Hi Marta, the regional power-grid utility is putting out a tender for driverless pallet stackers for its stores, and I want us to bid. They can't fill the night shift. The truck has to find its own way, pick up pallets of meters, fittings and cable, and set them on the floor or in racks: 1,400 kg at a load centre of 600 mm, 1,600 mm of lift, full lift in under 20 s, and at least 0.9 m/s loaded. Pallets are 800 or 1,000 mm wide and 1,200 deep, with boards across the underside. Loads hang over to 1.1 m wide.

The buildings are fixed. Bays and the narrowest door are 1.7 m wide, the door is 2.2 m high, and the truck must turn round within 3.5 m. Keep it to 2.3 m long with forks and 1,000 kg empty, for the upper floor's sake. It's indoors on smooth concrete, with one 3 % ramp. People walk there, so ISO 3691-4 applies, and their attachments need an ISO 2328 class II carriage. It runs 8-hour shifts on 24 V and docks itself beside their existing chargers. Those push out up to 150 mm, with 200 N in all: two 90 A brushes, each 100 x 10 mm, 84 mm apart in height about a middle 465 mm off the floor, and at that middle two sprung signal pins 100 mm apart.

The cheapest bid that meets the sheet wins, so I need a built cost of €24,000 at 200 trucks a year, with spares guaranteed for ten years. We're a steel fabricator: there is €15,000 for tools in all, and we have no machine that takes a whole welded frame.

# The design

x runs from the fork heel toward the tips; z runs up from the floor.

**1. Loads that size the truck**
- Rated load: 1,400 kg x 9.81 = 13.7 kN, 600 mm ahead of the heel.
- Whole weight: 890 kg estimated for the truck plus the load, 2,290 kg.
- Ramp: 2,290 x 9.81 x (3 % slope + 2 % rolling) = 1.1 kN of pull.
- People: 300 N of leaning at the top of the post, and 800 N from someone standing on the charging arm.

**2. Legs outside the pallet**
Support rollers under the forks would come down on the pallet's bottom boards. A counterbalanced truck is too heavy: within 2.3 m its body is 1,150 mm long, so with wheels 100 mm behind the heel it needs about 1,400 x 700 / 475 = 2,060 kg just to balance. I therefore put a leg on each side, 1,260 mm apart, which leaves 80 mm beside a 1.1 m load.

Each leg is 120 x 80 x 8 mm S355 tube. If the legs carried the whole weight, each would see 11.2 kN x 692 mm / 67,000 mm³ = about 115 MPa at the cross member. One 700 kg roller per leg is too little, so two share a rocker: 2,290 / 4 = 573 kg each at most with the load centred.

The rocker pivots are at x = 570, so the load's centre lies 30 mm ahead of them. That takes 13.7 x 30 / 1,175 = 0.35 kN off the drive end. Longer legs would avoid it but widen the turn. The frame clears the floor by 18 mm; the ramp's crest needs 1,175 / 4 x 0.03 = 9 mm.

**3. A mast that passes the door**
A single fixed mast would need rails about 2.2 m high, which fills the door. Two stages stand about 1.42 m high when lowered and 2.22 m when raised. The inner stage rises 800 mm, and two chains over its sheaves lift the forks twice as far.

**4. One ram in the middle**
Two side rams keep a driver's view clear, but there is no driver, and one ram saves a cylinder and its seals. It pushes (2 x 1,550 + 110) kg x 9.81 = 31.5 kN, taking 150 kg for carriage and forks and 110 kg for the inner mast. With a 55 mm bore that is 13.3 MPa; a 50 mm bore would need all of the power pack's 16 MPa.

If the 1.95 m column were all 40 mm rod, it would buckle at 69 kN, against 38 kN at full pressure. Spherical washers at both ends let the ram follow the mast. At 58 mm/s the lift takes 13.8 s.

**5. Carriage, rollers and forks**
The carriage bars follow ISO 2328 class II: 407 mm high, with 16 mm lips. Notches set the forks 550, 450 or 350 mm apart for the two pallet widths. One more, in the middle of the upper bar, locates an attachment, which could otherwise slide sideways. Each fork is 100 x 35 mm and sees 6.9 kN x 600 mm / 20,400 mm³ = about 200 MPa.

The load puts 13.7 x 743 / 332 / 2 = 15.4 kN on each carriage roller; I take 17.4 kN to cover the carriage's weight, against 72 kN static. Each chain pulls 7.6 kN and breaks at 48.9 kN.

**6. One wheel drives and steers**
Two driven wheels that steer by their speeds would turn the truck about their own axle, and drag the legs' fixed rollers sideways. One wheel that turns 110° each way lets the truck swing about the middle of its load wheels, where its farthest corner is 1.53 m away.

- **Traction:** the ramp needs 1.1 kN x 0.115 m = 130 Nm; the 2.5 kW motor through 27.3:1 gives 200 Nm.
- **Steering:** turning the tyre on the spot at its full 1,200 kg rating takes about 0.6 x 11.8 kN x 25 mm = 180 Nm; the 400 W servo through 400:1 gives 430 Nm. A crossed roller bearing carries the unit.
- **Cables:** both motors stand still on the drive plate, so their cables never bend.
- **Casters:** two sprung casters steady the body, set to 200 to 250 N each so that the drive tyre keeps its grip.

**7. Stopping for people**
Safety scanners stand on both leg roots and in the front skirt, above the bumper. The brake gives 16 Nm x 27.3 / 0.115 m = 3.8 kN, which stops the loaded truck from 1 m/s in about 0.4 m on the level. Forks first, braking unloads the drive tyre, so the truck is held to 0.3 m/s that way.

**8. A frame that is never machined whole**
Laser-cut, folded and welded plate needs no moulds or press dies at 200 a year. Fits are taken up where parts meet:
- The mast's pads are drilled and tapped after welding, from a jig.
- The mast's lower tie stands 8 mm off the bulkhead on shims that fill 4 to 12 mm, and its screws float 4 mm.
- Shims also set the mast's thrust pads and the casters.

**9. Covers**
The hood is 3 mm ABS, vacuum-formed over one male tool. An injection mould for a shell over a metre high would break the tool budget. The side panels, console and head are folded steel. The navigation scanner, by which the truck finds its way, looks out over the top of the head.

**10. Power, docking and leads**
The 180 Ah pack holds 4.3 kWh, or 540 W averaged over 8 hours, and the charger fills it in about two hours. The power bars stand 101 mm inside the legs' outer line, within the brushes' reach. The bars stay dead until the charger energises a contactor through the signal contacts.

Most signal leads are tied to one bar on the electric panel. The carriage's cable runs over a pulley beside the sheaves, and the hood and side panels each have a plug and a service loop.

**Made here**
- Steel plate: laser, plasma or flame cut, folded or welded where needed, powder coated or zinc plated.
- Mast channel, tube and bar: sawn; carriage lips and notches milled.
- Pins, sheaves, chain anchors, cylinder ends and piston: turned.
- Steering gear and pinion: hobbed from 42CrMo4.

**Bought**
Forks, wheels, casters, bearings, chains, motors, gearboxes, power pack, battery, controllers and sensors. Standard bearings, chains, seals and screws also serve the ten years of spares.

**Building order**
1. Weld and coat the frame, masts, carriage and post.
2. Fit load wheels, bumper, casters and scanners.
3. Lower the drive unit through the deck.
4. Join cylinder, carriage and both masts; bolt the mast down, then shim its tie.
5. Fit hose, forks, power pack, battery and electric panel.
6. Add post, side panels and charging arm, then the hood.
7. Bleed, set the casters, calibrate and load-test.

**Service**
Four screws free the hood. The battery's rear foot slides under a keeper, so only its front screws are undone. To change a load wheel, the pivot pin is drawn and the rocker taken out with both wheels; the axles then slide out once their set screws are loosened.

**Against the brief**
- Lift 1,600 mm: met, fork tops from 80 to 1,680 mm. Time: met, 13.8 s of 20 s.
- 1,400 kg at 600 mm: not met until the rails are of a harder steel, then to be tested. Under a still load the legs see 115 of S355's 355 MPa, and each fork carries 700 of its rated 800 kg. Weld fatigue at the leg roots, deck and bulkhead, and the strength of the screwed-on side panel that holds the charging arm, must be worked out, then load-tested. The rollers press the rails with an estimated 720 MPa; S355 starts to yield under a roller at about 590 MPa, so the rails need a harder steel, and their wear a test.
- Loaded speed: met hood first with the forks up to 300 mm high, 1.0 m/s for the 0.9 m/s asked; missed forks first or with the forks higher, where it is held to 0.3 m/s. A question for the utility before we bid: is that enough there, if the truck makes its longer runs hood first with the load low?
- Length, width, height: met, 2,058 x 1,500 x 1,960 mm with the mast lowered, within 2,300 x 1,700 x 2,200 mm.
- Turning within 3.5 m: met, 3.1 m.
- Empty mass: 890 kg estimated of 1,000 kg allowed, to be added up part by part, then weighed.
- Pallets and overhang: met, with 1,260 mm between the legs for a 1,100 mm load. Ramp: met for pull and clearance, and for holding, 0.7 kN against at least 2.7 kN of tyre grip.
- Class II carriage: met for height and lips, and the upper bar has a notch in the middle to locate an attachment. The notch is 16 mm wide and deep, like those for the forks; this must be checked against the standard before release, and the fit of their attachments is then to be tested. Charger reach: met, 101 of 150 mm. Its positions: right as drawn, but the bars leave the brushes 6 mm up or down, so tyre wear and frame tolerances must still be added up.
- 24 V: met. Finding its own way, 8-hour shift and ISO 3691-4: to be tested. The shift needs the utility's count of runs and lifts. For the standard, we must first settle how people are seen ahead of a low load, which hides them from the leg scanners, and ask the utility to mark off its 1.7 m doors and bays, where 100 mm is left each side instead of 500 mm.
- €24,000 and €15,000 for tools: not costed; we need quotes before we bid. The single ram, folded frame and formed hood serve them.
- Ten years of spares: to be secured with suppliers.

Two more points stay open. Every pallet needs floor beside it for the legs, 200 mm each side of a 1.1 m load; the 1.7 m bays leave that, but the utility must say whether its racks do. With the forks above about 1.1 m the mast hides part of the navigation scanner's view, and how the truck then finds its way must be worked out before release.

design.py (build123d, millimetres) builds the pieces and their assembly, and ends with product, the parts list, where each made piece names the folder of its shop programs. Its other words: bodies: what moves as one, the first standing still; joins: how the copies of a body hold; joints: a tree, each at 0 in the pose drawn; stops: copies that meet at the end of a range; couples: gears, screws, belts and cables; rolls: how it runs on the floor; cables: drawn only; order: each copy with the way it comes from, and how far; show: about six seconds of the product at work; along: threaded on before the wire is fixed; carries: the load of its use; yearly: how many are made in a year; spec: the ratings, loads, sizes and flows of such a product; drives: what moves each axis; tools: tool points with their payload; unit: two parts of one bought reducer or screw. Part 1 of 5:

FILE: design.py
"""Driverless straddle pallet stacker: 1400 kg at 600 mm, 1600 mm lift, 24 V."""
import functools
import itertools
import math

from build123d import *

# Datum: the fork heel on the floor. One-off pieces of the weldments and covers share this datum; repeated pieces have their own.

SIDES = (-1, 1)
UP, DOWN, FRONT, REAR, NEAR, FAR = (0, 0, 1), (0, 0, -1), (-1, 0, 0), (1, 0, 0), (0, -1, 0), (0, 1, 0)
STANDING, HANGING = (Align.CENTER, Align.CENTER, Align.MIN), (Align.CENTER, Align.CENTER, Align.MAX)
PITCH = {3: 0.5, 4: 0.7, 5: 0.8, 6: 1, 8: 1.25, 10: 1.5, 12: 1.75, 16: 2}
CLEARANCE = {3: 3.4, 4: 4.5, 5: 5.5, 6: 6.6, 8: 9, 10: 11, 12: 13.5, 16: 17.5}
LEAD_IN = 0.5
SUNK_HEAD = 2.24  # of a countersunk screw to ISO 10642, in diameters
PRESS = 0.03  # interference of pressed seats
SNUG = 0.01  # and of bearing seats
SLIP = 0.04  # play of pilots and pins
SHEET, WALL, PLATE, SLAB = 3, 5, 10, 20  # the usual stock thicknesses
WALL_BEND = 8
VENT, LEAD_HOLE = 9, 9
SENSING_GAP = 2  # half the range of the proximity switches, set by their threads

# Legs and cross member
LEG_Y, LEG_W, LEG_H, LEG_WALL, TUBE_CORNER = 690, 120, 80, 8, 12
LEG_FOOT = 18
LEG_TOP = LEG_FOOT + LEG_H
LEG_X = (-550, 430)
CROSS_X = (-372, -122)
CROSS_HALF = LEG_Y - LEG_W / 2
NOSE_BAR, NOSE_STRAIGHT, NOSE_ANGLE, NOSE_BEND = 12, 260, 35, 30
PIVOT_X, PIVOT_Z, PIN_D = 570, 48, 20
PIN_GROOVE = (18, 8)  # diameter and width, under the set screw
LOAD_WHEEL_D, LOAD_WHEEL_W, LOAD_HUB_D, TANDEM = 80, 70, 62, 110
ROCKER_Y, ROCKER_R = 37, 20
BUSH_D = 23
AXLE_D, AXLE_FLAT, AXLE_SCREW_L = PIN_D - 0.02, (6, 9), 10  # a slip fit; width of the set screws' flats, and their distance from the axis
TAIL_L, TAIL_H, TAIL_R = 160, 32, 8  # the rocker's tail reaches into the leg, whose walls end its swing
B6204, B6307, MAST_ROLLER = (20, 47, 14), (35, 80, 21), (45, 88.4, 30)  # bore, outside, width

# Body
DECK_Z = 270
DECK_UNDER = DECK_Z - PLATE
LEDGE_Z, APRON_FOOT = 125, 30
SKIRT = [(-840, 395), (-715, 505), (-575, 505)]  # outer corners of the far half
APRON = [(-878, 412), (-730, 545), (-575, 545)]
SKIRT_RETURN = 432
BUMPER_W, BUMPER_Z, BUMPER_CORNER = 30, (35, 95), 110
FRAME_HALF, BODY_REAR = 426, -330
BULKHEAD_X = BODY_REAR - WALL
BULKHEAD_FLANGE, BULKHEAD_TOP = -375, 1350
ROOF_Z, ROOF_T = 1270, 8
ROOF_TOP = ROOF_Z + ROOF_T
STILE_X = (-625, -576)
KEEL_Y, GUSSET_TOP = 200, 780
KEEL_WAY, KEEL_WAY_D = (-378, 182), 70  # opening for hose and cables
DECK_WAYS, DECK_WAY_D = [(-368, -120), (-368, 120), (-362, -300)], 40
BODY_TOP, SHOULDER = 1355, 40  # the side panels' shoulders are bevelled, in line with the hood's crown
PANEL_OUT = FRAME_HALF + SHEET

# Hood
HOOD_WALL, HOOD_HALF, HOOD_DRAFT = 3, 442, 3
HOOD_EDGE, HOOD_REAR, HOOD_FOOT = -620, -455, 272
HOOD_FRONT, BROW_FRONT, FACE_R, CORNER_R, BROW_R = -833, -860, 2000, 155, 125
BROW_Z = (975, 1105)
HOOD_TOP, HOOD_SLOPE, CROWN, CROWN_R = 1358, 8, 42, 20  # the bevel round the top, and its blends
WING_Z, WING_R = (1205, 1240), 20
RECESS_Z, RECESS_X, RECESS_BLEND = (520, 548, 825, 890), -811, 18
SCOOP_Z, SCOOP_X = (335, 365), -826
HOOD_SCREW_X, HOOD_SCREW_Z = -650, (375, 930)
TAB, TAB_SEAM = (36, 40), 0.6
HOOD_SLEEVE, HOOD_HOLE = (8, 4), 12  # the screws bear on sleeves, and the shell floats 2 mm round them
HOOD_WASHER, HOOD_CUSHION = (20, 1.2), 1.2  # a wide washer presses a rubber one on the shell
KEY_Z, KEY_HOLE = 1140, 22.5
STRIP_X, STRIP = -610, (22, 450, 8)

# Post, console and head
POST_X, POST_HALF, POST_WALL = (-452, -372), 120, 4
POST_MID = sum(POST_X) / 2
HEAD_X, HEAD_HALF, HEAD_Z = (-550, -345), 145, (1770, 1915)
HEAD_WINDOW = (230, 50, 1875)  # width, height, middle
CONSOLE_X, CONSOLE_HALF, CONSOLE_Z, CONSOLE_CORNER = (-497, -400), 170, (1485, 1660), 30
CONSOLE_MID = sum(CONSOLE_Z) / 2
CONSOLE_BACK_X = -413
SCREEN, SCREEN_BEZEL, SCREEN_CUTOUT = (200, 142), (232, 156), (196, 130)
BUTTON_HOLE = 22.3  # IEC 60947-5-1 panel hole
BEACON_AT = (-450, 1850)
NAVIGATOR_X, NAVIGATOR_D = -480, 76  # its optical head stands above the cover, and sees all round
HEAD_FLOOR_T, NAVIGATOR_PILLAR = 12, 60
SERVICE_PORT, SERVICE_PORT_Z = (70, 80), 1440

# Fittings on the side panels
STOP_AT, STOP_BOX, STOP_FLANGE = (-545, 985), (76, 80, 45), 136
PROJECTOR_AT, SOCKET_AT, SOCKET_D, SOCKET_BODY = (-400, 1210), (-425, 940), 78, (50, 36)  # the socket takes a charger's hand plug
PROJECTOR_PIVOT, PROJECTOR_OFFSET, HEAD_PROJECTOR_Z = 20, 32, 1790  # each lamp is clamped in a swivel bracket, with its axis so far from the pivot
SIDE_BEAM, FRONT_BEAM = 25, 55  # degrees from plumb; the front beam passes 0.3 m over the hood, and meets the floor 2.3 m ahead of the bumper
GRILLE_AT, GRILLE_RINGS, GRILLE_PITCH, GRILLE_HOLE = (-415, 1110), 4, 7.5, 3.5
ISOLATOR_AT, ISOLATOR_HOLE = (-475, 760), 70  # the battery is switched off through the far panel
CHARGER_X, CHARGER_Z, CHARGER_Y = (-640, -405), (400, 530), (-560, -632)
CHARGER_MID = (sum(CHARGER_X) / 2, sum(CHARGER_Z) / 2)
NECK_X, NECK = -462, 100
INSULATOR_FACE, INSULATOR_SPIGOT, CONTACT_T, CONTACT_SUNK = 15, 14, 6, 4
PILOT_SUNK = 9  # the pilots lie under the face, where only the charger's sprung pins reach them
CONTACT_POST, CONTACT_POST_X, POST_SPIGOT = (16, 28), -25, 10  # a copper post leads from each bar to its cable lug
LUG, LUG_TUBE, LUG_WASHER = (14, 2, 27), (9, 7, 13), (13, 0.8)  # the lug's palm, thickness and reach; its tube's outside, bore and length
POWER_BAR, PILOT_BAR, POWER_PITCH, PILOT_PITCH = (170, 22), (56, 16), 84, 100
LEG_SCANNER_X, FRONT_SCANNER_X, SCANNER_CIRCLE = -485, -828, 82
SKIRT_WINDOW = (120, 222)
VISOR_X, VISOR_HALF, VISOR_Z = -895, 65, (226, 266)

# Drive and steering unit, about the steering axis
DRIVE_X, DECK_HOLE = -605, 320
WHEEL_D, WHEEL_W, WHEEL_RIM, WHEEL_DISH, WHEEL_WEB, WHEEL_PILOT, WHEEL_CIRCLE = 230, 75, 190, 160, 20, 50, 85
AXLE_Z = WHEEL_D / 2
HELICAL_RATIO, BEVEL_RATIO, COUNTER_Y = 4.3, 6.35, 80
GEARBOX_TOP, GEARBOX_PILOT, GEARBOX_CIRCLE = 288, 50, 90
DOWEL, DOWEL_SUNK, DOWEL_ANGLE = (8, 30), 10, 30
DIAMOND_D, DIAMOND_LAND, DIAMOND_FLANK = 7.9, 3, 30  # the gearbox's pilot centres the gear, so both dowels have diamond heads, free along the radius
DIAMOND_L = DOWEL_SUNK + WALL
MODULE, GEAR_TEETH, PINION_TEETH, BACKLASH, PLANETARY_RATIO = 2.5, 100, 20, 0.15, 80
STEER_OFFSET = MODULE * (GEAR_TEETH + PINION_TEETH) / 2
GEAR_Z = GEARBOX_TOP + WALL
GEAR_W, GEAR_HUB, GEAR_SPIGOT, GEAR_SINK = 25, (165, 2), 4, (15, 9)
SLEW, SLEW_TRACK, SLEW_CIRCLES, SLEW_SINK = (115, 240, 28), 178, (139, 217), 8.6
SLEW_Z = GEAR_Z + GEAR_W + GEAR_HUB[1]
SLEW_SEAT, SLEW_RELIEF = (SLEW[1] + 0.1, 3), (190, 5)
DRIVE_PLATE_Z = SLEW_Z + SLEW[2] - SLEW_SEAT[1]
DRIVE_PLATE_TOP = DRIVE_PLATE_Z + SLAB
DRIVE_PLATE_X, DRIVE_PLATE_HALF = (-175, 200), 185
DRIVE_POSTS, DRIVE_POST_D = [(x, s * y) for x, y in ((-140, 160), (120, 140)) for s in SIDES], 40
MOTOR_D, MOTOR_L, MOTOR_PILOT, MOTOR_CIRCLE, MOTOR_SHAFT = 130, 250, 110, 165, 24
BRAKE_D, BRAKE_L, ENCODER_L = 128, 57, 27
REDUCER_D, REDUCER_L, REDUCER_PILOT, REDUCER_HOLES, SERVO, SERVO_L = 80, 100, 50, 66, 60, 125
PINION_W, PINION_BORE, KEY, KEYWAY, KEYWAY_R = 27, 20, 6, 12.8, 0.5
PINION_Z, PINION_PHASE = GEAR_Z - 1, 180 / PINION_TEETH
STEER_RANGE, STEER_TRIP = 110, 112  # the vane trips a limit switch just past the range, and meets a rear drive post at 115 degrees
VANE_R, VANE_HALF = 186, 30
STEER_LIMIT = STEER_TRIP + math.degrees(math.asin(VANE_HALF / STEER_OFFSET))
SWITCH_REACH = DRIVE_PLATE_TOP - GEAR_Z - SENSING_GAP
CASTER_AT, CASTER_D, CASTER_W, CASTER_TRAIL, CASTER_PLATE, CASTER_HOLES = (-660, 330), 150, 50, 35, (150, 130, 8), (120, 100)
CASTER_PAD_Z = DECK_UNDER - SLAB
CASTER_SHIM, CASTER_SHIMS = 2, 4  # none to six shims take up the weldment and the drive tyre's wear; the spring nuts then set 200 to 250 N on each caster
CASTER_Z = CASTER_PAD_Z - CASTER_SHIMS * CASTER_SHIM

# Mast
MAST_X, TRACK, RAIL_FLANGE, RAIL_WALL = -202, 89, 55, 14  # the track of a mast channel for 88.4 mm rollers, which press it with 720 MPa at rated load
RAIL = TRACK + 2 * RAIL_WALL
RAIL_X = (MAST_X - RAIL / 2, MAST_X + RAIL / 2)
OUTER_Y, RAIL_GAP = 340, 4
INNER_Y = OUTER_Y - RAIL_FLANGE - RAIL_GAP
CHEEK_Y, CHEEK_T = INNER_Y - RAIL_FLANGE - RAIL_GAP, 15
STROKE, RAISED = 800, 20  # the ram stands RAISED above its lower end
OVER_TRAVEL = 15  # at each end of the ram's stroke the carriage still hangs so far from mast foot and mast cap
FOOT_Z = LEG_TOP + SLAB
FOOT_TOP = FOOT_Z + SLAB
FOOT_X, FOOT_HALF = (-310, -134), 410
MAST_BOLTS = [(-287, 320), (-287, 385), (-162, 385)]  # the load lifts the front flange of each rail, so two bolts stand there
FOOT_HOLE, TAP_RUN_OUT = 18.5, 24  # the pads are drilled and tapped after welding, from a jig of the foot's holes, and run out into the cross member
PAD_Y, RAM_PAD_HALF = KEEL_Y - PLATE, 75
OUTER_TOP, INNER_FOOT, INNER_TOP = 1385, FOOT_TOP + RAISED, 1410
CAP_X, CAP_HALF = (-300, -115), 345
TIE_Z, TIE_T, TIE_X, EAR_INSET = (735, 1355), 30, -280, 6  # the ears leave room for a weld all round
BEAM_Z = (1060, 1120)  # the beam that both chains pull on
TIE_GAP, TIE_SHIM, TIE_HOLE, TIE_WASHER = 8, (50, 13), 20, (13, 35, 5)  # the mast stands on its foot, clear of the bulkhead: shims fill 4 to 12 mm, and each screw floats 4 mm
TIE_FRONT = BODY_REAR + TIE_GAP
TIE_SCREW_Y = [s * (KEEL_Y + WALL / 2 + d) for s in SIDES for d in (-28, 28)]  # each side of a gusset
RAISED_SWITCH, RAISED_SWITCH_Y, RAISED_TRIP = 30, -110, 25  # a cube under the anchor beam: the inner tie slides past its face, and trips it 25 mm (0.4 s) before the ram's end
INNER_TIE_Z = (210, BEAM_Z[0] - RAISED_SWITCH / 2 + RAISED_TRIP - (STROKE - RAISED))
SHORT_REACH = INNER_TOP - RAISED - SENSING_GAP - TIE_Z[1]
INNER_ROLLER_Z = (205, 570)
STUB_SPIGOT, STUB_BEVEL = (40, RAIL_WALL), 8  # the bevel is filled with weld, and ground flush with the web that the pads run on
STUB_FLANGE, STUB_SHOULDER, ROLLER_SEAT = (70, 4.5), 56, 6  # a 4 mm fillet weld runs all round the flange, under the roller
THRUST_PAD, PAD_POCKET, PAD_SHIM, SIDE_PLAY = (30, 10), 8, 1.5, 0.3  # 0 to 3 mm of shims under each pad take up the weldments' widths
STUB_L = RAIL_GAP + RAIL_FLANGE - RAIL_WALL - SIDE_PLAY - THRUST_PAD[1] - PAD_SHIM + PAD_POCKET
CLIP_20, CLIP_35, CLIP_45, CLIP_80 = (19, 1.2, 1.3), (33, 1.5, 1.6), (42.5, 1.75, 1.85), (83.5, 2.5, 2.65)  # DIN 471 and DIN 472: groove diameter, ring, groove width
CLIP_LUGS = {CLIP_20: (2.6, 4, 2, 3.6), CLIP_35: (3.9, 5.6, 2.5, 5), CLIP_45: (4.7, 6.7, 2.5, 5.6)}  # the ring's back, its lugs, plier holes and gap

# Lift cylinder and chains
BORE, BARREL_D, ROD_D = 55, 65, 40
IN_BORE, SEAL_LIP = BORE - 0.6, BORE + 1.4
COLLAR_THROAT, BARREL_MOUTH, MOUTH_ANGLE = BORE + 0.2, BORE + 1, 15  # the collar's cone draws the seal's lip in to less than the barrel's ground mouth
BALL_D, BALL_R, BALL_H, BALL_SEAT, BALL_APEX = 30, 22, 9.6, 6.2, 2.4  # DIN 6319 spherical washers, size 17: the ram rocks on a pair at each end and follows the mast
BASE_D, BASE_H, BASE_PIN, PORT_Z = 80, 45, (16, 22), 22
BASE_Z = FOOT_TOP + BALL_H
PORT_THREAD, PORT_FACE, PORT_CORE, OIL_WAYS = (16.7, 1.337, 16), (24, 2), (15, 22), (9, 11)  # G 3/8 with its spot face
VALVE_L, NIPPLE_L = 57, 12
BLEED_Z, BLEED_FACE, BLEED_SEAL, BLEED_SHANK = 35, (16, 1.5), (6.7, 11, 1), 10  # the valve's collar presses an M6 bonded seal on a spot face
HOSE_D, HOSE_BEND, HOSE_END = 16, 130, (64, 55)  # DN10 hose and its least radius; reach and leg of its elbow ends
HOSE_X = MAST_X - BASE_D / 2 + PORT_FACE[1] - VALVE_L - 1 - HOSE_END[0]
BARREL_Z = (BASE_Z + BASE_H, 1180)
COLLAR_D, COLLAR_H, COLLAR_LIP, COLLAR_BORE, GLAND_CIRCLE, GLAND_FLANGE, GLAND_L = 96, 32, 16, 58, 81, 16, 50
ROD_BUSH, ROD_WAY = (44, 40), ROD_D + 1  # the rod runs in a dry bush, clear of the iron
PISTON_L, ROD_SOCKET, PISTON_STUD = 125, 10, (40, 19)  # the lowered piston all but fills the barrel's foot; the stud's length, and its share in the piston
PISTON_SEAL, GUIDE_RING, WIPER = (45, 9, 24), (50, 9.7, 8), (48, 5)  # grooves: diameter, width, height
WIPER_WALL, WIPER_H = (45, 2), 8  # bore and thickness of the wall over the wiper's groove; the lip stands out through it
PISTON_Z = BARREL_Z[1] - GLAND_L - (STROKE - RAISED) - PISTON_L
CROSSHEAD, ROD_IN, ROD_EYE = (70, 100, 150), 35, 12  # the screw through the eye only keeps the rod from dropping out
ROD_NECK, EYE_SINK = 36, 15  # the eye lies in a neck that wiper and bush pass without touching; a 15 degree cone leads them on to the rod
ROD_END, ROD_END_STUD, ROD_END_RELIEF, ROD_MOUTH = (ROD_D - 0.4, 43), 24, (13, 4), ROD_D - 1  # the rod end's cone stands over the rod's ground edge
CROSSHEAD_SOCKET = (ROD_NECK + 1, ROD_IN + 3)
ROD_TOP = INNER_TOP - CROSSHEAD[2] + ROD_IN
ROD_Z = (PISTON_Z + PISTON_L - ROD_SOCKET, ROD_TOP - ROD_END[1])
ROD_L, ROD_TAPS = ROD_Z[1] - ROD_Z[0], 25
SHEAVE_Z, SHEAVE_D, SHEAVE_TREAD, SHEAVE_W, SHEAVE_RIM, SHEAVE_SHOULDER = 1335, 120, 100, 34, 4, 5
CHAIN_Y, CHAIN_D = 75, 18  # ISO 4347 leaf chain LH1223, 48.9 kN: plates 18 high, end link 10 wide, pin 7.94
CHAIN_R = (SHEAVE_TREAD + CHAIN_D) / 2
SHEAVE_BEARING_Y = CHAIN_Y - SHEAVE_W / 2 + SHEAVE_SHOULDER
SHAFT_HALF = SHEAVE_BEARING_Y + B6307[2] + 6
ANCHOR_PLATE_Z = BEAM_Z[1]
ANCHOR_HEAD, ANCHOR_STUD, ANCHOR_SLOT, ANCHOR_EYE, ANCHOR_PIN_Z = (28, 36), 85, (10.5, 22), 8, 27  # the head ends within half a pitch of the pin
ANCHOR_RISE = 40  # leaves 21 mm of take-up at each end of a chain, more than two pitches in all
ANCHOR_THREAD, CHAIN_PIN, E_CLIP = 81, 7.94, (6, 12, 0.7)  # DIN 6799: groove, outside, thickness
CLAMP_Y, CLAMP_EAR, CLAMP_GAP, CLAMP_BORE, CLAMP_WALL = 54, 20, 3, BARREL_D + 16, 10  # a foam liner lets the barrel lean 4 mm
CABLE_Y, CABLE_D, PULLEY_D, PULLEY_W, PULLEY_NECK = 150, 8, 140, 20, 28  # the carriage's cable runs over a pulley of the chains' radius, and the mast cap keeps it there
PULLEY_Y = CABLE_Y - B6204[2] / 2
BRACKET_H, TENSIONER = 110, (24, 110)
HEIGHT_ENCODER_AT, HEIGHT_ENCODER_H, WIRE_OUTLET = (-175, -150), 48, 56

# Carriage to ISO 2328 class II A, and forks
FORK_L, FORK_W, FORK_T, FORK_Y, FORK_TOP, SHANK_TOP = 1150, 100, 35, 275, 120, 600
FORK_UNDER = FORK_TOP - FORK_T
TAPER_FROM, TIP_T, TIP_NOSE, HEEL_R = 550, 20, (35, 20), (20, 28)
LEAD_GROOVE = 4  # the tip sensor's lead is potted in the flank, on the neutral axis, and stays there when the sensor is changed
TIP_BARREL, TIP_SUNK, TIP_STUB, TIP_PLUG = (12, 36), 4, (8, 12), (10, 30, 6)  # the sensor, its M8 connector, and the lead's plug with its thread
TIP_POCKET_X, TIP_POCKET, TIP_SLOT = (1030, 1105), (24, 12.5), (20, 11)  # the plug lies in a pocket under the blade, and passes the slot from the groove
TIP_COVER_X, TIP_COVER_W, TIP_COVER_T, TIP_COVER_Z = (1025, 1108), 56, 4, 99.5  # sunk in the blade's underside
BAR_H, BAR_T, BAR_HALF, LIP, LIP_H, LIP_SLOPE, NOTCH = 120, 25, 340, 16, 13, 20, 16
BAR_Z = (FORK_UNDER + 76, FORK_UNDER + 76 + 407)
BAR_BACK, BAR_EDGE = -FORK_T - BAR_T, 3
LIP_LEAN = math.tan(math.radians(LIP_SLOPE))
BEVEL_H = (BAR_T - LIP) / LIP_LEAN
HOOK_X, HOOK_W, HOOK_H, HOOK_PLAY = -72, 80, 40, (0.5, 3)  # play behind the upper lip, and under the lower one
LOCK_D, LOCK_Y = 12, (FORK_Y - 100, FORK_Y - 50, FORK_Y)  # the two inner notches suit 800 mm pallets
CHEEK_Z = (FOOT_TOP + 2 * RAISED + OVER_TRAVEL, INNER_TOP - (STROKE - RAISED) - OVER_TRAVEL)
CHEEK_MARGIN = 45
RELIEF_X, RELIEF_R = HOOK_X - 20, 15  # the cheek's step under the forks' upper hooks
CARRIAGE_ROLLER_Z = (CHEEK_Z[0] + CHEEK_MARGIN, CHEEK_Z[1] - CHEEK_MARGIN)
SHELF_Z, SHELF_X, SHELF_WAY = 260, -167, (-80, 60)  # its front edge passes 7 mm behind the heads of the clamp screws
HEEL_SENSOR_AT, HEEL_SENSOR = (45, FORK_TOP + 20), (28, 36, 28)  # between the forks' innermost settings, level with a pallet's boards
HANGER_HALF, HANGER_Z = 80, (FORK_TOP - 2, 230)

# Power and electrics
BATTERY_AT, BATTERY, FOOT_T = (-535, 312), (290, 200, 560), 4
KEEPER, KEEPER_PLAY = (50, 160), 0.5
PACK_AT, TANK = (-555, -305), (280, 170, 300)
STANDOFF, ELECTRIC_T, ELECTRIC_HALF, ELECTRIC_Z = 30, 6, 400, (850, 1255)
ELECTRIC_X = BULKHEAD_X - STANDOFF - ELECTRIC_T
LOOM_Z, LOOM_STANDOFF, LOOM_BAR, LOOM_POST_Y = 1082, 90, (790, 15), (-385, -92, 385)  # the signal leads are tied along a bar between the rows of units
CABLE_Z = 1195
SWITCH_WAY, RAISED_WAY, ENCODER_WAY = (-212, 1235), (RAISED_SWITCH_Y, 815), (HEIGHT_ENCODER_AT[1], 330)  # y, z in the bulkhead
COVER_SOCKETS = {"hood": -60, "near": -380, "far": 380}
UNITS = {  # on the electric panel: y, z, width, height, depth
    "fuse": (350, 945, 40, 100, 35), "main contactor": (270, 945, 70, 90, 75), "traction": (125, 945, 155, 120, 50),
    "steering": (-35, 945, 100, 130, 45), "pump": (-195, 945, 155, 120, 50), "charge contactor": (-335, 945, 60, 80, 65),
    "converter": (325, 1160, 80, 120, 40), "switch": (230, 1160, 50, 110, 65), "computer": (20, 1160, 200, 120, 55),
    "safety": (-150, 1160, 90, 110, 65), "branch": (130, 1052, 76, 26, 25), "gyro": (230, 1050, 40, 30, 20), "precharge": (320, 1048, 60, 40, 30),
    "charge fuse": (-280, 1052, 100, 26, 30), "sensor fuses": (50, 1052, 72, 26, 25), **{cover: (y, 1052, 36, 26, 25) for cover, y in COVER_SOCKETS.items()}}
BOARD_AT, BOARD, BOARD_CORNER, BOARD_STANDOFF = (-295, 1160), (140, 100, 1.6), 3, 10
BOARD_PLUGS = {"supply": (-56, 25), "can": (-56, -20), "lamps": (12, 37), "covers": (36, 37), "loads": (58, 0),
               "console": (-46, -36), "steering": (-30, -36), "mast": (-14, -36), "carriage": (4, -36), "charger": (20, -36)}


def at(point, way, x_dir=None):
    """A place whose z axis points along way: a screw's head faces that way."""
    return Plane(point, x_dir=x_dir or (REAR if abs(way[0]) < 0.5 else (way[1], -way[0], 0)), z_dir=way).location


def on_wall(point, way):
    """A place on an upright face, with its y axis up."""
    return at(point, way, (-way[1], way[0], 0))


def circle(diameter, count, start=0):
    turns = [math.radians(start + 360 * k / count) for k in range(count)]
    return [(diameter / 2 * math.cos(t), diameter / 2 * math.sin(t)) for t in turns]


def grid(across, along):
    return [(i * across / 2, j * along / 2) for i in SIDES for j in SIDES]


def over(places, points, z=0):
    """Each point of a pattern, at height z, on each of the places."""
    return [place * Pos(x, y, z) for place in places for x, y in points]


def whole(half):
    """A plan outline from its far half."""
    return [(x, -y) for x, y in half[::-1]] + list(half)


def hood_side(x, side, z, inset=0):
    """A place on the hood's drafted flank."""
    draft = math.radians(HOOD_DRAFT)
    point = (x, side * (HOOD_HALF + (x - HOOD_REAR) * math.tan(draft)), z)
    return on_wall(point, (-math.sin(draft), side * math.cos(draft), 0)) * Pos(0, 0, -inset)


def steering_station(angle):
    """A place on the drive plate over the vane's path, so many degrees from straight ahead."""
    return Pos(-STEER_OFFSET * math.cos(math.radians(angle)), STEER_OFFSET * math.sin(math.radians(angle)), DRIVE_PLATE_TOP)


def unit_holes(name):
    width, height = UNITS[name][2:4]
    return grid(width - 16, height + 12) if width >= 80 else [(0, s * (height / 2 + 6)) for s in SIDES]


# Places of the pieces and their screws
HERE = [Pos(0, 0, 0)]
LEGS = [Pos(0, s * LEG_Y, 0) for s in SIDES]
PIVOTS = [at((PIVOT_X, s * LEG_Y, PIVOT_Z), NEAR) for s in SIDES]
AXLE_POINTS = [(s * TANDEM / 2, LOAD_WHEEL_D / 2 - PIVOT_Z) for s in SIDES]
LOAD_AXLES = over(PIVOTS, AXLE_POINTS)
ROCKERS = [p * Pos(0, 0, z) for p in PIVOTS for z in (-ROCKER_Y - PLATE, ROCKER_Y)]
LOAD_BEARINGS = [p * Pos(0, 0, z) for p in LOAD_AXLES for z in (-LOAD_WHEEL_W / 2, LOAD_WHEEL_W / 2 - B6204[2])]
AXLE_SHIMS = [p * Pos(0, 0, z) for p in LOAD_AXLES for z in (-ROCKER_Y, LOAD_WHEEL_W / 2)]
AXLE_SPACERS = [p * Pos(0, 0, B6204[2] - LOAD_WHEEL_W / 2) for p in LOAD_AXLES]
AXLE_SCREW_SEATS = [at((x, y - AXLE_FLAT[1] - AXLE_SCREW_L, PLATE / 2), NEAR) for x, y in AXLE_POINTS]
AXLE_SCREWS = [rocker * seat for rocker in ROCKERS for seat in AXLE_SCREW_SEATS]
NOSE_HALF = (LEG_W - NOSE_BAR) / 2
PIVOT_SCREWS = [leg * at((PIVOT_X, -NOSE_HALF, PIVOT_Z - PIN_GROOVE[0] / 2 - 12), DOWN) for leg in LEGS]
SCANNERS = [Pos(LEG_SCANNER_X, s * LEG_Y, LEG_TOP) * Rot(0, 0, -90 * s) for s in SIDES] + [Pos(FRONT_SCANNER_X, 0, LEDGE_Z)]
SCANNER_HOLES = circle(SCANNER_CIRCLE, 4, 45)
SCANNER_SCREWS = over(SCANNERS, SCANNER_HOLES, WALL)
BUMPER_SCREWS = [at((APRON[0][0] + WALL, y, sum(BUMPER_Z) / 2), REAR) for y in (-330, -110, 110, 330)] + [at((-650, s * (APRON[1][1] - WALL), sum(BUMPER_Z) / 2), (0, -s, 0)) for s in SIDES]
BUMPER_LEAD = at((APRON[0][0] + WALL, 165, sum(BUMPER_Z) / 2), REAR)
VISOR_SCREWS = [at((SKIRT[0][0] - SHEET, s * 45, VISOR_Z[0] + 9), FRONT) for s in SIDES]
CASTERS = [Pos(CASTER_AT[0], s * CASTER_AT[1], CASTER_Z) for s in SIDES]
CASTER_PADS = [Pos(CASTER_AT[0], s * CASTER_AT[1], CASTER_PAD_Z) for s in SIDES]
CASTER_SHIM_PLACES = [caster * Pos(0, 0, k * CASTER_SHIM) for caster in CASTERS for k in range(CASTER_SHIMS)]
CASTER_BOLTS = [p * Rot(180, 0, 0) for p in over(CASTERS, grid(*CASTER_HOLES), -CASTER_PLATE[2])]

DRIVE = Pos(DRIVE_X, 0, 0)
DRIVE_AXLE = DRIVE * at((0, 0, AXLE_Z), NEAR)
STEERING = DRIVE * Pos(STEER_OFFSET, 0, 0)
WHEEL_SCREWS = over([DRIVE_AXLE], circle(WHEEL_CIRCLE, 5, 90), WHEEL_WEB / 2)
GEAR_SCREWS = [p * Rot(180, 0, 0) for p in over([DRIVE], circle(SLEW_CIRCLES[0], 12), GEAR_Z + GEAR_SINK[1])]
SLEW_SCREWS = [p * Rot(180, 0, 0) for p in over([DRIVE], circle(SLEW_CIRCLES[1], 12, 15), SLEW_Z + SLEW_SINK)]
GEARBOX_HOLES, DOWEL_HOLES = circle(GEARBOX_CIRCLE, 6), circle(GEARBOX_CIRCLE, 2, DOWEL_ANGLE)
DOWELS = [p * Rot(0, 0, DOWEL_ANGLE) for p in over([DRIVE], DOWEL_HOLES, GEARBOX_TOP - DOWEL_SUNK)]
GEARBOX_SCREWS = over([DRIVE], GEARBOX_HOLES, SLEW_Z + GEAR_SPIGOT)
MOTOR_HOLES = circle(MOTOR_CIRCLE, 4, 45)
MOTOR_SCREWS = over([DRIVE], MOTOR_HOLES, DRIVE_PLATE_TOP + 12)
REDUCER_SCREWS = over([STEERING], grid(REDUCER_HOLES, REDUCER_HOLES), DRIVE_PLATE_TOP + PLATE)
DRIVE_SCREWS = over([DRIVE], DRIVE_POSTS, DRIVE_PLATE_TOP)
STEERING_SWITCHES = [steering_station(a) for a in (-STEER_LIMIT, 0, STEER_LIMIT)]

MAST = Pos(MAST_X, 0, 0)
HALF_TURN = [MAST * Rot(0, 0, 180), MAST]
MAST_PADS = [Pos(0, 0, FOOT_Z) * Rot(180, 0, 0), Pos(0, 0, LEG_TOP)]
MAST_WASHERS = [Pos(x, s * y, FOOT_TOP) for s in SIDES for x, y in MAST_BOLTS]
TIE_SEATS = [on_wall((BULKHEAD_X, y, TIE_Z[0] + TIE_T / 2), FRONT) for y in TIE_SCREW_Y]
ANCHOR_PLATE_HOLES = [((TIE_FRONT + TIE_X) / 2, y) for y in (-150, -40, 40, 150)]
ANCHOR_PLATE_SCREWS = over(HERE, ANCHOR_PLATE_HOLES, ANCHOR_PLATE_Z + SLAB)
CLAMP_SCREWS = [at((MAST_X + CLAMP_EAR, s * CLAMP_Y, ANCHOR_PLATE_Z + SLAB / 2), REAR) for s in SIDES]
STUBS = [at((MAST_X, s * y, z), (0, s, 0)) for y, levels in ((INNER_Y, INNER_ROLLER_Z), (CHEEK_Y, CARRIAGE_ROLLER_Z)) for s in SIDES for z in levels]
BREATHER = at((0, COLLAR_D / 2, -6), FAR)
BLEEDER = at((BASE_D / 2 - BLEED_FACE[1], 0, BLEED_Z), REAR)
BALL_JOINTS = [MAST * Pos(0, 0, FOOT_TOP), MAST * at((0, 0, ROD_TOP + BALL_H), DOWN)]
GLAND_HOLES = circle(GLAND_CIRCLE, 6)
GLAND_SCREWS = over([MAST], GLAND_HOLES, BARREL_Z[1] + GLAND_FLANGE)
ROD_SCREW = at((MAST_X + CROSSHEAD[0] / 2, 0, ROD_TOP - 18), REAR)
EYE_MOUTHS = [at((s * ROD_NECK / 2, 0, ROD_SCREW.position.Z - ROD_Z[1]), (s, 0, 0)) for s in SIDES]
CROSSHEAD_SCREWS = [Pos(MAST_X, s * 30, INNER_TOP + SLAB) for s in SIDES]
SHEAVES = [at((MAST_X, s * SHEAVE_BEARING_Y, SHEAVE_Z), (0, s, 0)) for s in SIDES]
ANCHOR_SEATS = [Pos(MAST_X + way * CHAIN_R, s * CHAIN_Y, z + SLAB) for way, z in ((-1, ANCHOR_PLATE_Z), (1, SHELF_Z)) for s in SIDES]
ANCHORS = [seat * Pos(0, 0, ANCHOR_RISE) for seat in ANCHOR_SEATS]
CHAIN_PINS = [anchor * at((0, ANCHOR_HEAD[0] / 2, ANCHOR_PIN_Z), FAR) for anchor in ANCHORS]
PULLEY = at((MAST_X, PULLEY_Y, SHEAVE_Z), FAR)
CABLE_BRACKET, CABLE_TENSIONER = Pos(MAST_X - CHAIN_R, CABLE_Y, ANCHOR_PLATE_Z + SLAB), Pos(MAST_X + CHAIN_R, CABLE_Y, SHELF_Z + SLAB)
BRACKET_HOLES, TENSIONER_HOLES = [(-2, s * 18) for s in SIDES], [(0, s * 22) for s in SIDES]
TOP_SWITCH = at((TIE_X - RAISED_SWITCH / 2, RAISED_SWITCH_Y, BEAM_Z[0]), DOWN)
TOP_SWITCH_HOLES = [(0, s * (RAISED_SWITCH / 2 + 7)) for s in SIDES]
TOP_SWITCH_SCREWS = over([TOP_SWITCH], TOP_SWITCH_HOLES, SHEET)
BOTTOM_SWITCH = at((-291, SWITCH_WAY[0], TIE_Z[1]), DOWN)
HEIGHT_ENCODER = Pos(*HEIGHT_ENCODER_AT, FOOT_TOP)
ENCODER_HOLES, WIRE_X = [(0, s * 38) for s in SIDES], 25
WIRE_END = at((HEIGHT_ENCODER_AT[0] + WIRE_X, HEIGHT_ENCODER_AT[1], SHELF_Z), DOWN)
JUNCTION_BOX = Pos(-100, 0, SHELF_Z + SLAB)
HEEL_SENSORS = [on_wall((BAR_BACK, s * HEEL_SENSOR_AT[0], HEEL_SENSOR_AT[1]), REAR) for s in SIDES]
HEEL_HOLES = [(s * 21, 0) for s in SIDES]
ENCODER_SCREWS, HEEL_SCREWS, BRACKET_SCREWS = over([HEIGHT_ENCODER], ENCODER_HOLES, SHEET), over(HEEL_SENSORS, HEEL_HOLES, SHEET), over([CABLE_BRACKET], BRACKET_HOLES, SHEET)
SHELF_SCREWS = over([JUNCTION_BOX], ENCODER_HOLES, SHEET) + over([CABLE_TENSIONER], TENSIONER_HOLES, SHEET)
FORKS = [Pos(0, s * FORK_Y, 0) for s in SIDES]
LOCK_SCREW = Pos(-FORK_T - LIP / 2, 0, SHANK_TOP)
TIP_Z = FORK_TOP - TIP_T / 2
TIP_SENSOR = at((FORK_L - TIP_SUNK, 0, TIP_Z), REAR)
TIP_PLUG_SEAT = TIP_SENSOR * Pos(0, 0, -TIP_BARREL[1] - TIP_STUB[1])
TIP_SCREW_L = 20
TIP_SCREW = at((FORK_L - TIP_SUNK - TIP_BARREL[1] + 12, TIP_BARREL[0] / 2 + TIP_SCREW_L, TIP_Z), FAR)
TIP_COVER_SCREWS = [at((TIP_POCKET_X[1] - 35, s * 20, TIP_COVER_Z), DOWN) for s in SIDES]

BATTERY_PLACE, PACK_PLACE = Pos(*BATTERY_AT, DECK_Z), Pos(*PACK_AT, DECK_Z)
BATTERY_HOLES, PACK_HOLES = grid(BATTERY[0] + 28, 130), grid(TANK[0] + 28, 90)
PUMP_HOLES = grid(100, 148)
PUMP_SCREWS = over([PACK_PLACE], PUMP_HOLES, TANK[2] + 8)
FOOT_SCREWS = over([BATTERY_PLACE], BATTERY_HOLES[:2], FOOT_T) + over([PACK_PLACE], PACK_HOLES, FOOT_T)
VALVE_Z, PUMP_PORT = TANK[2] + 35, (65, 5)
GAUGE_PORT, GAUGE_THREAD, GAUGE_L = at((PUMP_PORT[0], -40, VALVE_Z), REAR), (13.2, 1.337, 12), 65  # G 1/4, on the ram's side of the check valve
PORT_L = HOSE_X - HOSE_END[0] - 1 - PACK_AT[0] - PUMP_PORT[0]
HOSE_ENDS = [at((HOSE_X + HOSE_END[0], 0, BASE_Z + PORT_Z), FRONT, NEAR), at((HOSE_X - HOSE_END[0], PACK_AT[1] + PUMP_PORT[1], DECK_Z + VALVE_Z), REAR, DOWN)]
STANDOFFS = [on_wall((BULKHEAD_X, y, z), FRONT) for y, z in [(s * 380, z) for s in SIDES for z in (ELECTRIC_Z[0] + 15, ELECTRIC_Z[1] - 15)] + [(0, 1055)]]
LOOM_POSTS = [on_wall((ELECTRIC_X, y, LOOM_Z), FRONT) for y in LOOM_POST_Y]
UNIT_PLACES = {name: on_wall((ELECTRIC_X, *unit[:2]), FRONT) for name, unit in UNITS.items()}
UNIT_SCREWS = [screw for name, place in UNIT_PLACES.items() for screw in over([place], unit_holes(name), SHEET)]
BOARD_SEAT = on_wall((ELECTRIC_X, *BOARD_AT), FRONT)
BOARD_HOLES = [(x, s * 45) for x in (-65, 0, 65) for s in SIDES]
BOARD_POSTS = over([BOARD_SEAT], BOARD_HOLES)

GROMMETS = {  # hole, wall, and places on the wall's back
    "Hose grommet": (40, WALL, [at((BULKHEAD_X, *way), REAR) for way in ((0, BASE_Z + PORT_Z), (CABLE_Y, CABLE_Z))]),
    "Lead grommet": (24, WALL, [at((BULKHEAD_X, *way), REAR) for way in (ENCODER_WAY, SWITCH_WAY, RAISED_WAY)]),
    "Deck grommet": (DECK_WAY_D, PLATE, [at((*way, DECK_Z), DOWN) for way in DECK_WAYS]),
    "Keel grommet": (KEEL_WAY_D, PLATE, [at((KEEL_WAY[0], s * KEEL_Y, KEEL_WAY[1]), (0, s, 0)) for s in SIDES]),
    "Large panel grommet": (40, ELECTRIC_T, [at((ELECTRIC_X, CABLE_Y, CABLE_Z), REAR)]),
    "Small panel grommet": (24, ELECTRIC_T, [at((ELECTRIC_X, *SWITCH_WAY), REAR)]),
    "Post grommet": (22, POST_WALL, [at((POST_X[0], 0, CONSOLE_MID), REAR)] + [at((POST_X[0] + 24, s * POST_HALF, CONSOLE_MID), (0, -s, 0)) for s in SIDES])}

POST_SCREWS = over([Pos(POST_MID, 0, ROOF_TOP)], grid(100, 2 * POST_HALF + 44), ROOF_T)
HEAD_SCREWS = [at((x, s * HEAD_HALF, HEAD_Z[0] + 6), (0, s, 0)) for s in SIDES for x in (HEAD_X[0] + 30, HEAD_X[1] - 30)]
CONSOLE_SCREWS = [at((CONSOLE_BACK_X + PLATE / 2, s * CONSOLE_HALF, CONSOLE_MID + dz), (0, s, 0)) for s in SIDES for dz in (-40, 40)]
CONSOLE_FACE = on_wall((CONSOLE_X[0], 0, CONSOLE_MID), FRONT)
SCREEN_HOLES = grid(217, 120)
BUTTONS = over([CONSOLE_FACE], grid(284, 44))
NAVIGATOR = Pos(NAVIGATOR_X, 0, HEAD_Z[0] + HEAD_FLOOR_T + NAVIGATOR_PILLAR)
NAVIGATOR_HOLES = grid(56, 104)
NAVIGATOR_PLUGS, PLUG_H = [at((40, s * 20, 38), REAR) for s in SIDES], 10  # M12 sockets for 24 V and Ethernet
NAVIGATOR_PILLARS, NAVIGATOR_SCREWS = over([NAVIGATOR], NAVIGATOR_HOLES, -NAVIGATOR_PILLAR), over([NAVIGATOR], NAVIGATOR_HOLES, SHEET)
CAMERA, CAMERA_HOLES = on_wall((HEAD_X[0] + SHEET, 0, HEAD_WINDOW[2]), REAR), [(s * 124, 0) for s in SIDES]
CAMERA_PLUGS = [Pos(s * 85, 0, 22) for s in SIDES]
SERVICE_SEAT, SERVICE_HOLES = on_wall((POST_X[0], 0, SERVICE_PORT_Z), FRONT), [(s * 28, 0) for s in SIDES]
HORN, HORN_HOLES = on_wall((GRILLE_AT[0], -FRAME_HALF, GRILLE_AT[1]), FAR), [(0, s * 42) for s in SIDES]
GRILLE = [(0, 0), *[point for k in range(1, GRILLE_RINGS + 1) for point in circle(2 * k * GRILLE_PITCH, 6 * k)]]
SOCKET, SOCKET_HOLES = on_wall((SOCKET_AT[0], -PANEL_OUT, SOCKET_AT[1]), NEAR), circle(SOCKET_D - 10, 4, 45)
SOCKET_SWITCH = (20, 14, 8)  # on the socket's back: two contacts that a plug opens
BEACONS = [on_wall((BEACON_AT[0], s * HEAD_HALF, BEACON_AT[1]), (0, s, 0)) for s in SIDES]
BEACON_HOLES, PROJECTOR_HOLES = [(s * 50, 0) for s in SIDES], [(s * 20, 0) for s in SIDES]
PROJECTORS = [on_wall((PROJECTOR_AT[0], s * PANEL_OUT, PROJECTOR_AT[1]), (0, s, 0)) for s in SIDES] + [on_wall((HEAD_X[0], 0, HEAD_PROJECTOR_Z), FRONT)]
PROJECTOR_LAMPS = [seat * Pos(0, 0, PROJECTOR_PIVOT) * Rot(90 - beam, 0, 0) for seat, beam in zip(PROJECTORS, (SIDE_BEAM, SIDE_BEAM, FRONT_BEAM))]
SCREEN_SCREWS, SERVICE_SCREWS = over([CONSOLE_FACE], SCREEN_HOLES, SHEET), over([SERVICE_SEAT], SERVICE_HOLES, SHEET)
HEAD_LAMP_SCREWS = over(PROJECTORS[2:], PROJECTOR_HOLES, SHEET) + over(BEACONS, BEACON_HOLES, SHEET) + over([CAMERA], CAMERA_HOLES, SHEET)
NEAR_SIDE_SCREWS = over([HORN], HORN_HOLES, SHEET) + over([SOCKET], SOCKET_HOLES, SHEET)
LAMP_SCREWS = over(PROJECTORS[:2], PROJECTOR_HOLES, SHEET) + HEAD_LAMP_SCREWS + SCREEN_SCREWS + SERVICE_SCREWS + NEAR_SIDE_SCREWS
STOP_BOXES, STOP_BOX_HOLES = [on_wall((STOP_AT[0], s * PANEL_OUT, STOP_AT[1]), (0, s, 0)) for s in SIDES], grid(52, STOP_FLANGE - 18)
STOP_BOX_SCREWS = over(STOP_BOXES, STOP_BOX_HOLES, SHEET)
STOP_BUTTONS = [box * Pos(0, 0, STOP_BOX[2]) for box in STOP_BOXES]
KEY_SWITCH = on_wall((BROW_FRONT, 0, KEY_Z), FRONT)
PANEL_NUTS = [p * Pos(0, 0, -SHEET) for p in BUTTONS + STOP_BUTTONS + [KEY_SWITCH]]
PANEL_HOLES = [(-360, z) for z in (150, 500, 850, 1150)] + [(-598, z) for z in (310, 720, 1150)]
PANEL_SCREWS = [at((x, s * PANEL_OUT, z), (0, s, 0)) for s in SIDES for x, z in PANEL_HOLES]
HOOD_SCREWS = [hood_side(HOOD_SCREW_X, s, z) for s in SIDES for z in HOOD_SCREW_Z]
HOOD_TABS = [hood_side(HOOD_SCREW_X, s, z, HOOD_WALL) * Rot(0, 0, 90 + 90 * s) for s in SIDES for z in HOOD_SCREW_Z]
HOOD_PLANE = Pos(HOOD_REAR, 0, HOOD_TOP) * Rot(0, -HOOD_SLOPE, 0)
STRIP_PLACE = HOOD_PLANE * Pos(STRIP_X - HOOD_REAR, 0, 0)
STRIP_HOLES = [(0, s * 200) for s in SIDES]
STRIP_SCREWS = [p * Rot(180, 0, 0) for p in over([STRIP_PLACE], STRIP_HOLES, -HOOD_WALL)]
NECK_SEAT = on_wall((NECK_X, -PANEL_OUT, CHARGER_MID[1]), NEAR)
NECK_HOLES = grid(90, 150)
NECK_SCREWS = over([NECK_SEAT], NECK_HOLES, WALL)
CHARGER_FACE = on_wall((CHARGER_MID[0], CHARGER_Y[1], CHARGER_MID[1]), NEAR)
POWER_POINTS, PILOT_POINTS = [(0, s * POWER_PITCH / 2) for s in SIDES], [(s * PILOT_PITCH / 2, 0) for s in SIDES]
POWER_HOLES, PILOT_HOLES = [(s * 60, 0) for s in SIDES], [(s * 16, 0) for s in SIDES]
POWER_FIXINGS, PILOT_FIXINGS = ([(x + u, y) for x, y in points for u, _ in pattern] for points, pattern in ((POWER_POINTS, POWER_HOLES), (PILOT_POINTS, PILOT_HOLES)))
CONTACT_SCREWS, PILOT_SCREWS = ([p * Rot(180, 0, 0) for p in over([CHARGER_FACE], points, -INSULATOR_SPIGOT)] for points in (POWER_FIXINGS, PILOT_FIXINGS))
CONTACT_POST_POINTS = [(CONTACT_POST_X, y) for _, y in POWER_POINTS]

CONTACT_POSTS = over([CHARGER_FACE], CONTACT_POST_POINTS, INSULATOR_FACE - CONTACT_SUNK)
LUGS = [post * Pos(0, 0, -CONTACT_POST[1]) * Rot(180, 0, 0) for post in CONTACT_POSTS]
INSULATOR_SCREWS = [at((CHARGER_MID[0] + s * 90, CHARGER_Y[1] + 8, z), way) for z, way in zip(CHARGER_Z, (DOWN, UP)) for s in SIDES]


# ---------------------------------------------------------------- features that many pieces use
def patch(u0, u1, v0, v1, radius=0, mode=Mode.ADD):
    """A rectangle of a sketch, by its edges."""
    with Locations(((u0 + u1) / 2, (v0 + v1) / 2)):
        if radius:
            RectangleRounded(abs(u1 - u0), abs(v1 - v0), radius, mode=mode)
        else:
            Rectangle(abs(u1 - u0), abs(v1 - v0), mode=mode)


def outline(points, mode=Mode.ADD):
    """A polygon of a sketch, whichever way round its corners are listed."""
    area = sum(a[0] * b[1] - b[0] * a[1] for a, b in zip(points, points[1:] + points[:1]))
    Polygon(*(points if area > 0 else points[::-1]), align=None, mode=mode)


def openings(points, diameter):
    with Locations(*points):
        Circle(diameter / 2, mode=Mode.SUBTRACT)


def block(x0, x1, y0, y1, z0, z1, mode=Mode.ADD):
    with Locations(((x0 + x1) / 2, (y0 + y1) / 2, (z0 + z1) / 2)):
        Box(abs(x1 - x0), abs(y1 - y0), abs(z1 - z0), mode=mode)


def boss(diameter, z0, z1, places=HERE, mode=Mode.ADD):
    """A cylinder from z0 to z1 along the axis of each place."""
    with Locations(*[p * Pos(0, 0, min(z0, z1)) for p in places]):
        Cylinder(diameter / 2, abs(z1 - z0), align=STANDING, mode=mode)


def bore(diameter, z0, z1, places=HERE):
    boss(diameter, z0, z1, places, Mode.SUBTRACT)


def lead_in(diameter, mouths):
    """The chamfer at the mouth of a bore."""
    with Locations(*mouths):
        Cone(diameter / 2 - LEAD_IN, diameter / 2 + LEAD_IN, 2 * LEAD_IN, align=HANGING, mode=Mode.SUBTRACT)


def countersink(diameter, mouths):
    with Locations(*mouths):
        Cone(0, diameter / 2, diameter / 2, align=HANGING, mode=Mode.SUBTRACT)


def clear(size, depth, screws):
    """Clearance holes under the heads of screws."""
    bore(CLEARANCE[size], 1, -depth, screws)


def tap(size, start, depth, screws, blind=False):
    """Tapped holes that begin start below the heads; a blind one is drilled three pitches deeper."""
    bore(size, -start + 0.5, -start - depth, screws)
    if blind:
        bore(core_drill(size), -start, -start - depth - 3 * PITCH[size], screws)


def grommet_holes(*pieces):
    for hole, wall, places in (GROMMETS[piece] for piece in pieces):
        bore(hole, -1, wall + 1, places)


def core_drill(size):
    return {8: 6.8, 12: 10.2}.get(size, size - PITCH[size])


def folded(plane, corners, thickness, radius):
    """The section of a sheet whose outer face runs through corners, turning left, with bends of this inner radius."""
    points = [Vector(p) for p in corners]
    normals = [Vector(a.Y - b.Y, b.X - a.X).normalized() for a, b in zip(points, points[1:])]
    mitres = [normals[0], *((a + b) / (1 + a.dot(b)) for a, b in zip(normals, normals[1:])), normals[-1]]
    inner = [p + m * thickness for p, m in zip(points, mitres)]
    with BuildSketch(plane) as section:
        with BuildLine():
            FilletPolyline(*points, radius=radius + thickness)
            FilletPolyline(*inner, radius=radius)
            Line(points[0], inner[0])
            Line(points[-1], inner[-1])
        make_face()
    return section.sketch


def tray(place, length, width, depth):
    """A box folded from one sheet, its floor's outside on the place and its walls toward -z, with closed corners."""
    bend, seam = 2 * SHEET, 0.5
    with BuildPart() as box:
        for plane, span, run in ((Plane.YZ, width, length), (Plane.XZ, length, width)):
            section = folded(plane, [(span / 2, -depth), (span / 2, 0), (-span / 2, 0), (-span / 2, -depth)], SHEET, SHEET)
            extrude(section, amount=run / 2 - bend, both=True)
        for s in SIDES:
            block(-length / 2, length / 2, s * width / 2, s * (width / 2 - SHEET), -depth, -bend - 2)
            block(s * length / 2, s * (length / 2 - SHEET), SHEET + seam - width / 2, width / 2 - SHEET - seam, -depth, -bend - 2)
    return place * box.part


def faceted_tray(place, corners, depth):
    """The same on a floor of many corners, listed to the left, with a wall on each edge."""
    bend, seam = 2 * SHEET, 0.5
    points = [Vector(p) for p in corners]
    mitre = math.tan(math.pi / len(points))
    with BuildPart() as box:
        with BuildSketch():
            outline(corners)
            offset(amount=-bend, kind=Kind.INTERSECTION)
        extrude(amount=-SHEET)
        for a, b in zip(points, points[1:] + points[:1]):
            edge, half = Plane((a + b) / 2, x_dir=(b - a).cross(Vector(UP)), z_dir=a - b), (b - a).length / 2
            extrude(folded(edge, [(0, -bend - 2), (0, 0), (-2 * bend, 0)], SHEET, SHEET), amount=half - bend * mitre, both=True)
            with BuildSketch(edge):
                patch(-SHEET, 0, -depth, -bend - 2)
            extrude(amount=half - SHEET * mitre - seam / 2, both=True)
    return place * box.part


def half_section(points):
    """The sketch of a turned piece from its (diameter, z) corners."""
    with BuildSketch(Plane.XZ) as section:
        outline([(d / 2, z) for d, z in points])
    return section.sketch


def tube_section(plane, width, height, wall, corner):
    with BuildSketch(plane) as section:
        RectangleRounded(width, height, corner)
        RectangleRounded(width - 2 * wall, height - 2 * wall, corner - wall, mode=Mode.SUBTRACT)
    return section.sketch


def gear_outline(teeth):
    """Involute teeth of 20 degrees, one of them on +x."""
    pitch_r, pressure = MODULE * teeth / 2, math.radians(20)
    base_r, tip_r, root_r = pitch_r * math.cos(pressure), pitch_r + MODULE, pitch_r - 1.25 * MODULE
    involute = lambda a: math.tan(a) - a
    half = lambda r: (math.pi * MODULE / 2 - BACKLASH) / (2 * pitch_r) + involute(pressure) - involute(math.acos(min(base_r / r, 1)))
    polar = lambda r, a: (r * math.cos(a), r * math.sin(a))
    start_r, step = max(base_r, root_r), 2 * math.pi / teeth
    with BuildSketch() as gap:
        with BuildLine():
            for s in SIDES:
                flank = [polar(r, step / 2 + s * (step / 2 - half(r))) for r in (root_r, start_r, pitch_r, tip_r + 0.2)]
                ThreePointArc(*flank[1:])
                Line(flank[-1], polar(tip_r + 2, step / 2))
                if start_r > root_r:
                    Line(*flank[:2])
            ThreePointArc(polar(root_r, half(root_r)), polar(root_r, step / 2), polar(root_r, step - half(root_r)))
        make_face()
        fillet(gap.vertices().sort_by_distance((0, 0, 0))[:2], 0.38 * MODULE)  # left by the hob's tip
    with BuildSketch() as wheel:
        Circle(tip_r)
        with PolarLocations(0, teeth):
            add(gap.sketch, mode=Mode.SUBTRACT)
    return wheel.sketch


# ---------------------------------------------------------------- chassis weldment
def make_cross_member():
    with BuildPart() as member:
        middle = Plane.XZ.shift_origin((sum(CROSS_X) / 2, 0, LEG_FOOT + LEG_H / 2))
        extrude(tube_section(middle, CROSS_X[1] - CROSS_X[0], LEG_H, LEG_WALL, TUBE_CORNER), amount=CROSS_HALF, both=True)
        bore(VENT, -1, LEG_WALL + 1, [Pos(sum(CROSS_X) / 2, 0, LEG_FOOT)])  # vent for welding
        bore(TAP_RUN_OUT, LEG_TOP - FOOT_TOP, LEG_TOP - LEG_WALL - FOOT_TOP, MAST_WASHERS)
    return member.part


def make_leg():
    with BuildPart() as leg:
        end = Plane.YZ.offset(LEG_X[0]).shift_origin((LEG_X[0], 0, LEG_FOOT + LEG_H / 2))
        extrude(tube_section(end, LEG_W, LEG_H, LEG_WALL, TUBE_CORNER), amount=LEG_X[1] - LEG_X[0])
        tap(4, 0, LEG_WALL + 1, over([Pos(LEG_SCANNER_X, 0, LEG_TOP)], SCANNER_HOLES))
    return leg.part


def make_leg_cap():
    with BuildPart() as cap:
        with BuildSketch():
            RectangleRounded(LEG_W, LEG_H, TUBE_CORNER)
        extrude(amount=WALL)
    return cap.part


def make_leg_nose():
    """Flat bar bent round the tandem wheels."""
    knee = LEG_X[1] + NOSE_STRAIGHT + NOSE_BAR / 2 * math.tan(math.radians(NOSE_ANGLE / 2))
    point = knee + LEG_W / 2 / math.tan(math.radians(NOSE_ANGLE))
    corners = [(LEG_X[1], -LEG_W / 2), (knee, -LEG_W / 2), (point, 0), (knee, LEG_W / 2), (LEG_X[1], LEG_W / 2)]
    with BuildPart() as nose:
        extrude(folded(Plane.XY.offset(LEG_FOOT), corners, NOSE_BAR, NOSE_BEND - NOSE_BAR / 2), amount=LEG_H, dir=UP)
        bore(PIN_D, -LEG_W, LEG_W, [at((PIVOT_X, 0, PIVOT_Z), NEAR)])
        tap(6, 0, PIVOT_Z - LEG_FOOT, [at((PIVOT_X, -NOSE_HALF, LEG_FOOT), DOWN)])
    return nose.part


def make_keel():
    """Its foot reaches the cross member's underside; the groove under the tube's corner is filled with weld, and an 8 mm fillet runs up each side."""
    front = SKIRT[0][0] + WALL
    with BuildPart() as keel:
        with BuildSketch():
            outline([(front, LEDGE_Z), (-600, LEDGE_Z), (-450, LEG_FOOT), (CROSS_X[0], LEG_FOOT), (CROSS_X[0], LEG_TOP), (BULKHEAD_X, LEG_TOP), (BULKHEAD_X, DECK_UNDER), (front, DECK_UNDER)])
            openings([KEEL_WAY], KEEL_WAY_D)
        extrude(amount=PLATE)
    return keel.part


def make_bulkhead():
    web = FRAME_HALF - 2 * WALL - WALL_BEND
    corners = [(BULKHEAD_FLANGE, -FRAME_HALF), (BODY_REAR, -FRAME_HALF), (BODY_REAR, FRAME_HALF), (BULKHEAD_FLANGE, FRAME_HALF)]
    with BuildPart() as bulkhead:
        extrude(folded(Plane.XY.offset(LEG_TOP), corners, WALL, WALL_BEND), amount=BULKHEAD_TOP - LEG_TOP, dir=UP)
        with BuildSketch(Plane.YZ.offset(BODY_REAR)):  # the flanges end at the roof, the web goes on under the shoulders
            patch(-PANEL_OUT, PANEL_OUT, ROOF_TOP, BULKHEAD_TOP + 1)
            outline([(y, z) for z, y in whole([(ROOF_Z, web), (BULKHEAD_TOP - 25, web), (BULKHEAD_TOP, web - 25)])], Mode.SUBTRACT)
        extrude(amount=BULKHEAD_FLANGE - BODY_REAR, mode=Mode.SUBTRACT)
        grommet_holes("Hose grommet", "Lead grommet")
        bore(TIE_HOLE, 1, -WALL, TIE_SEATS)
        tap(5, 0, WALL, STANDOFFS)
        tap(5, SHEET, WALL + 1, PANEL_SCREWS)
    return bulkhead.part


def frame_plan():
    """The far rear corner of deck and roof, inside the bulkhead's flange."""
    inside = FRAME_HALF - WALL
    return [(BULKHEAD_X - 12, inside), (BULKHEAD_X, inside - 12)]


def make_deck():
    with BuildPart() as deck:
        with BuildSketch(Plane.XY.offset(DECK_UNDER)) as plan:
            outline(whole(SKIRT + [(SKIRT[2][0], FRAME_HALF - WALL)] + frame_plan()))
            fillet([v for v in plan.vertices() if abs(v.Y) > FRAME_HALF or v.X < SKIRT[1][0]], WALL_BEND + WALL)
            openings([(DRIVE_X, 0)], DECK_HOLE)
            openings(DECK_WAYS, DECK_WAY_D)
            openings([(FRONT_SCANNER_X + x, y) for x, y in SCANNER_HOLES if x > 0], 14)  # for the driver
            openings([(bolt.position.X, bolt.position.Y) for bolt in CASTER_BOLTS], 14)  # for the bolts' tips, once the last shim is out
        extrude(amount=PLATE)
        tap(8, FOOT_T, PLATE, FOOT_SCREWS)
    return deck.part
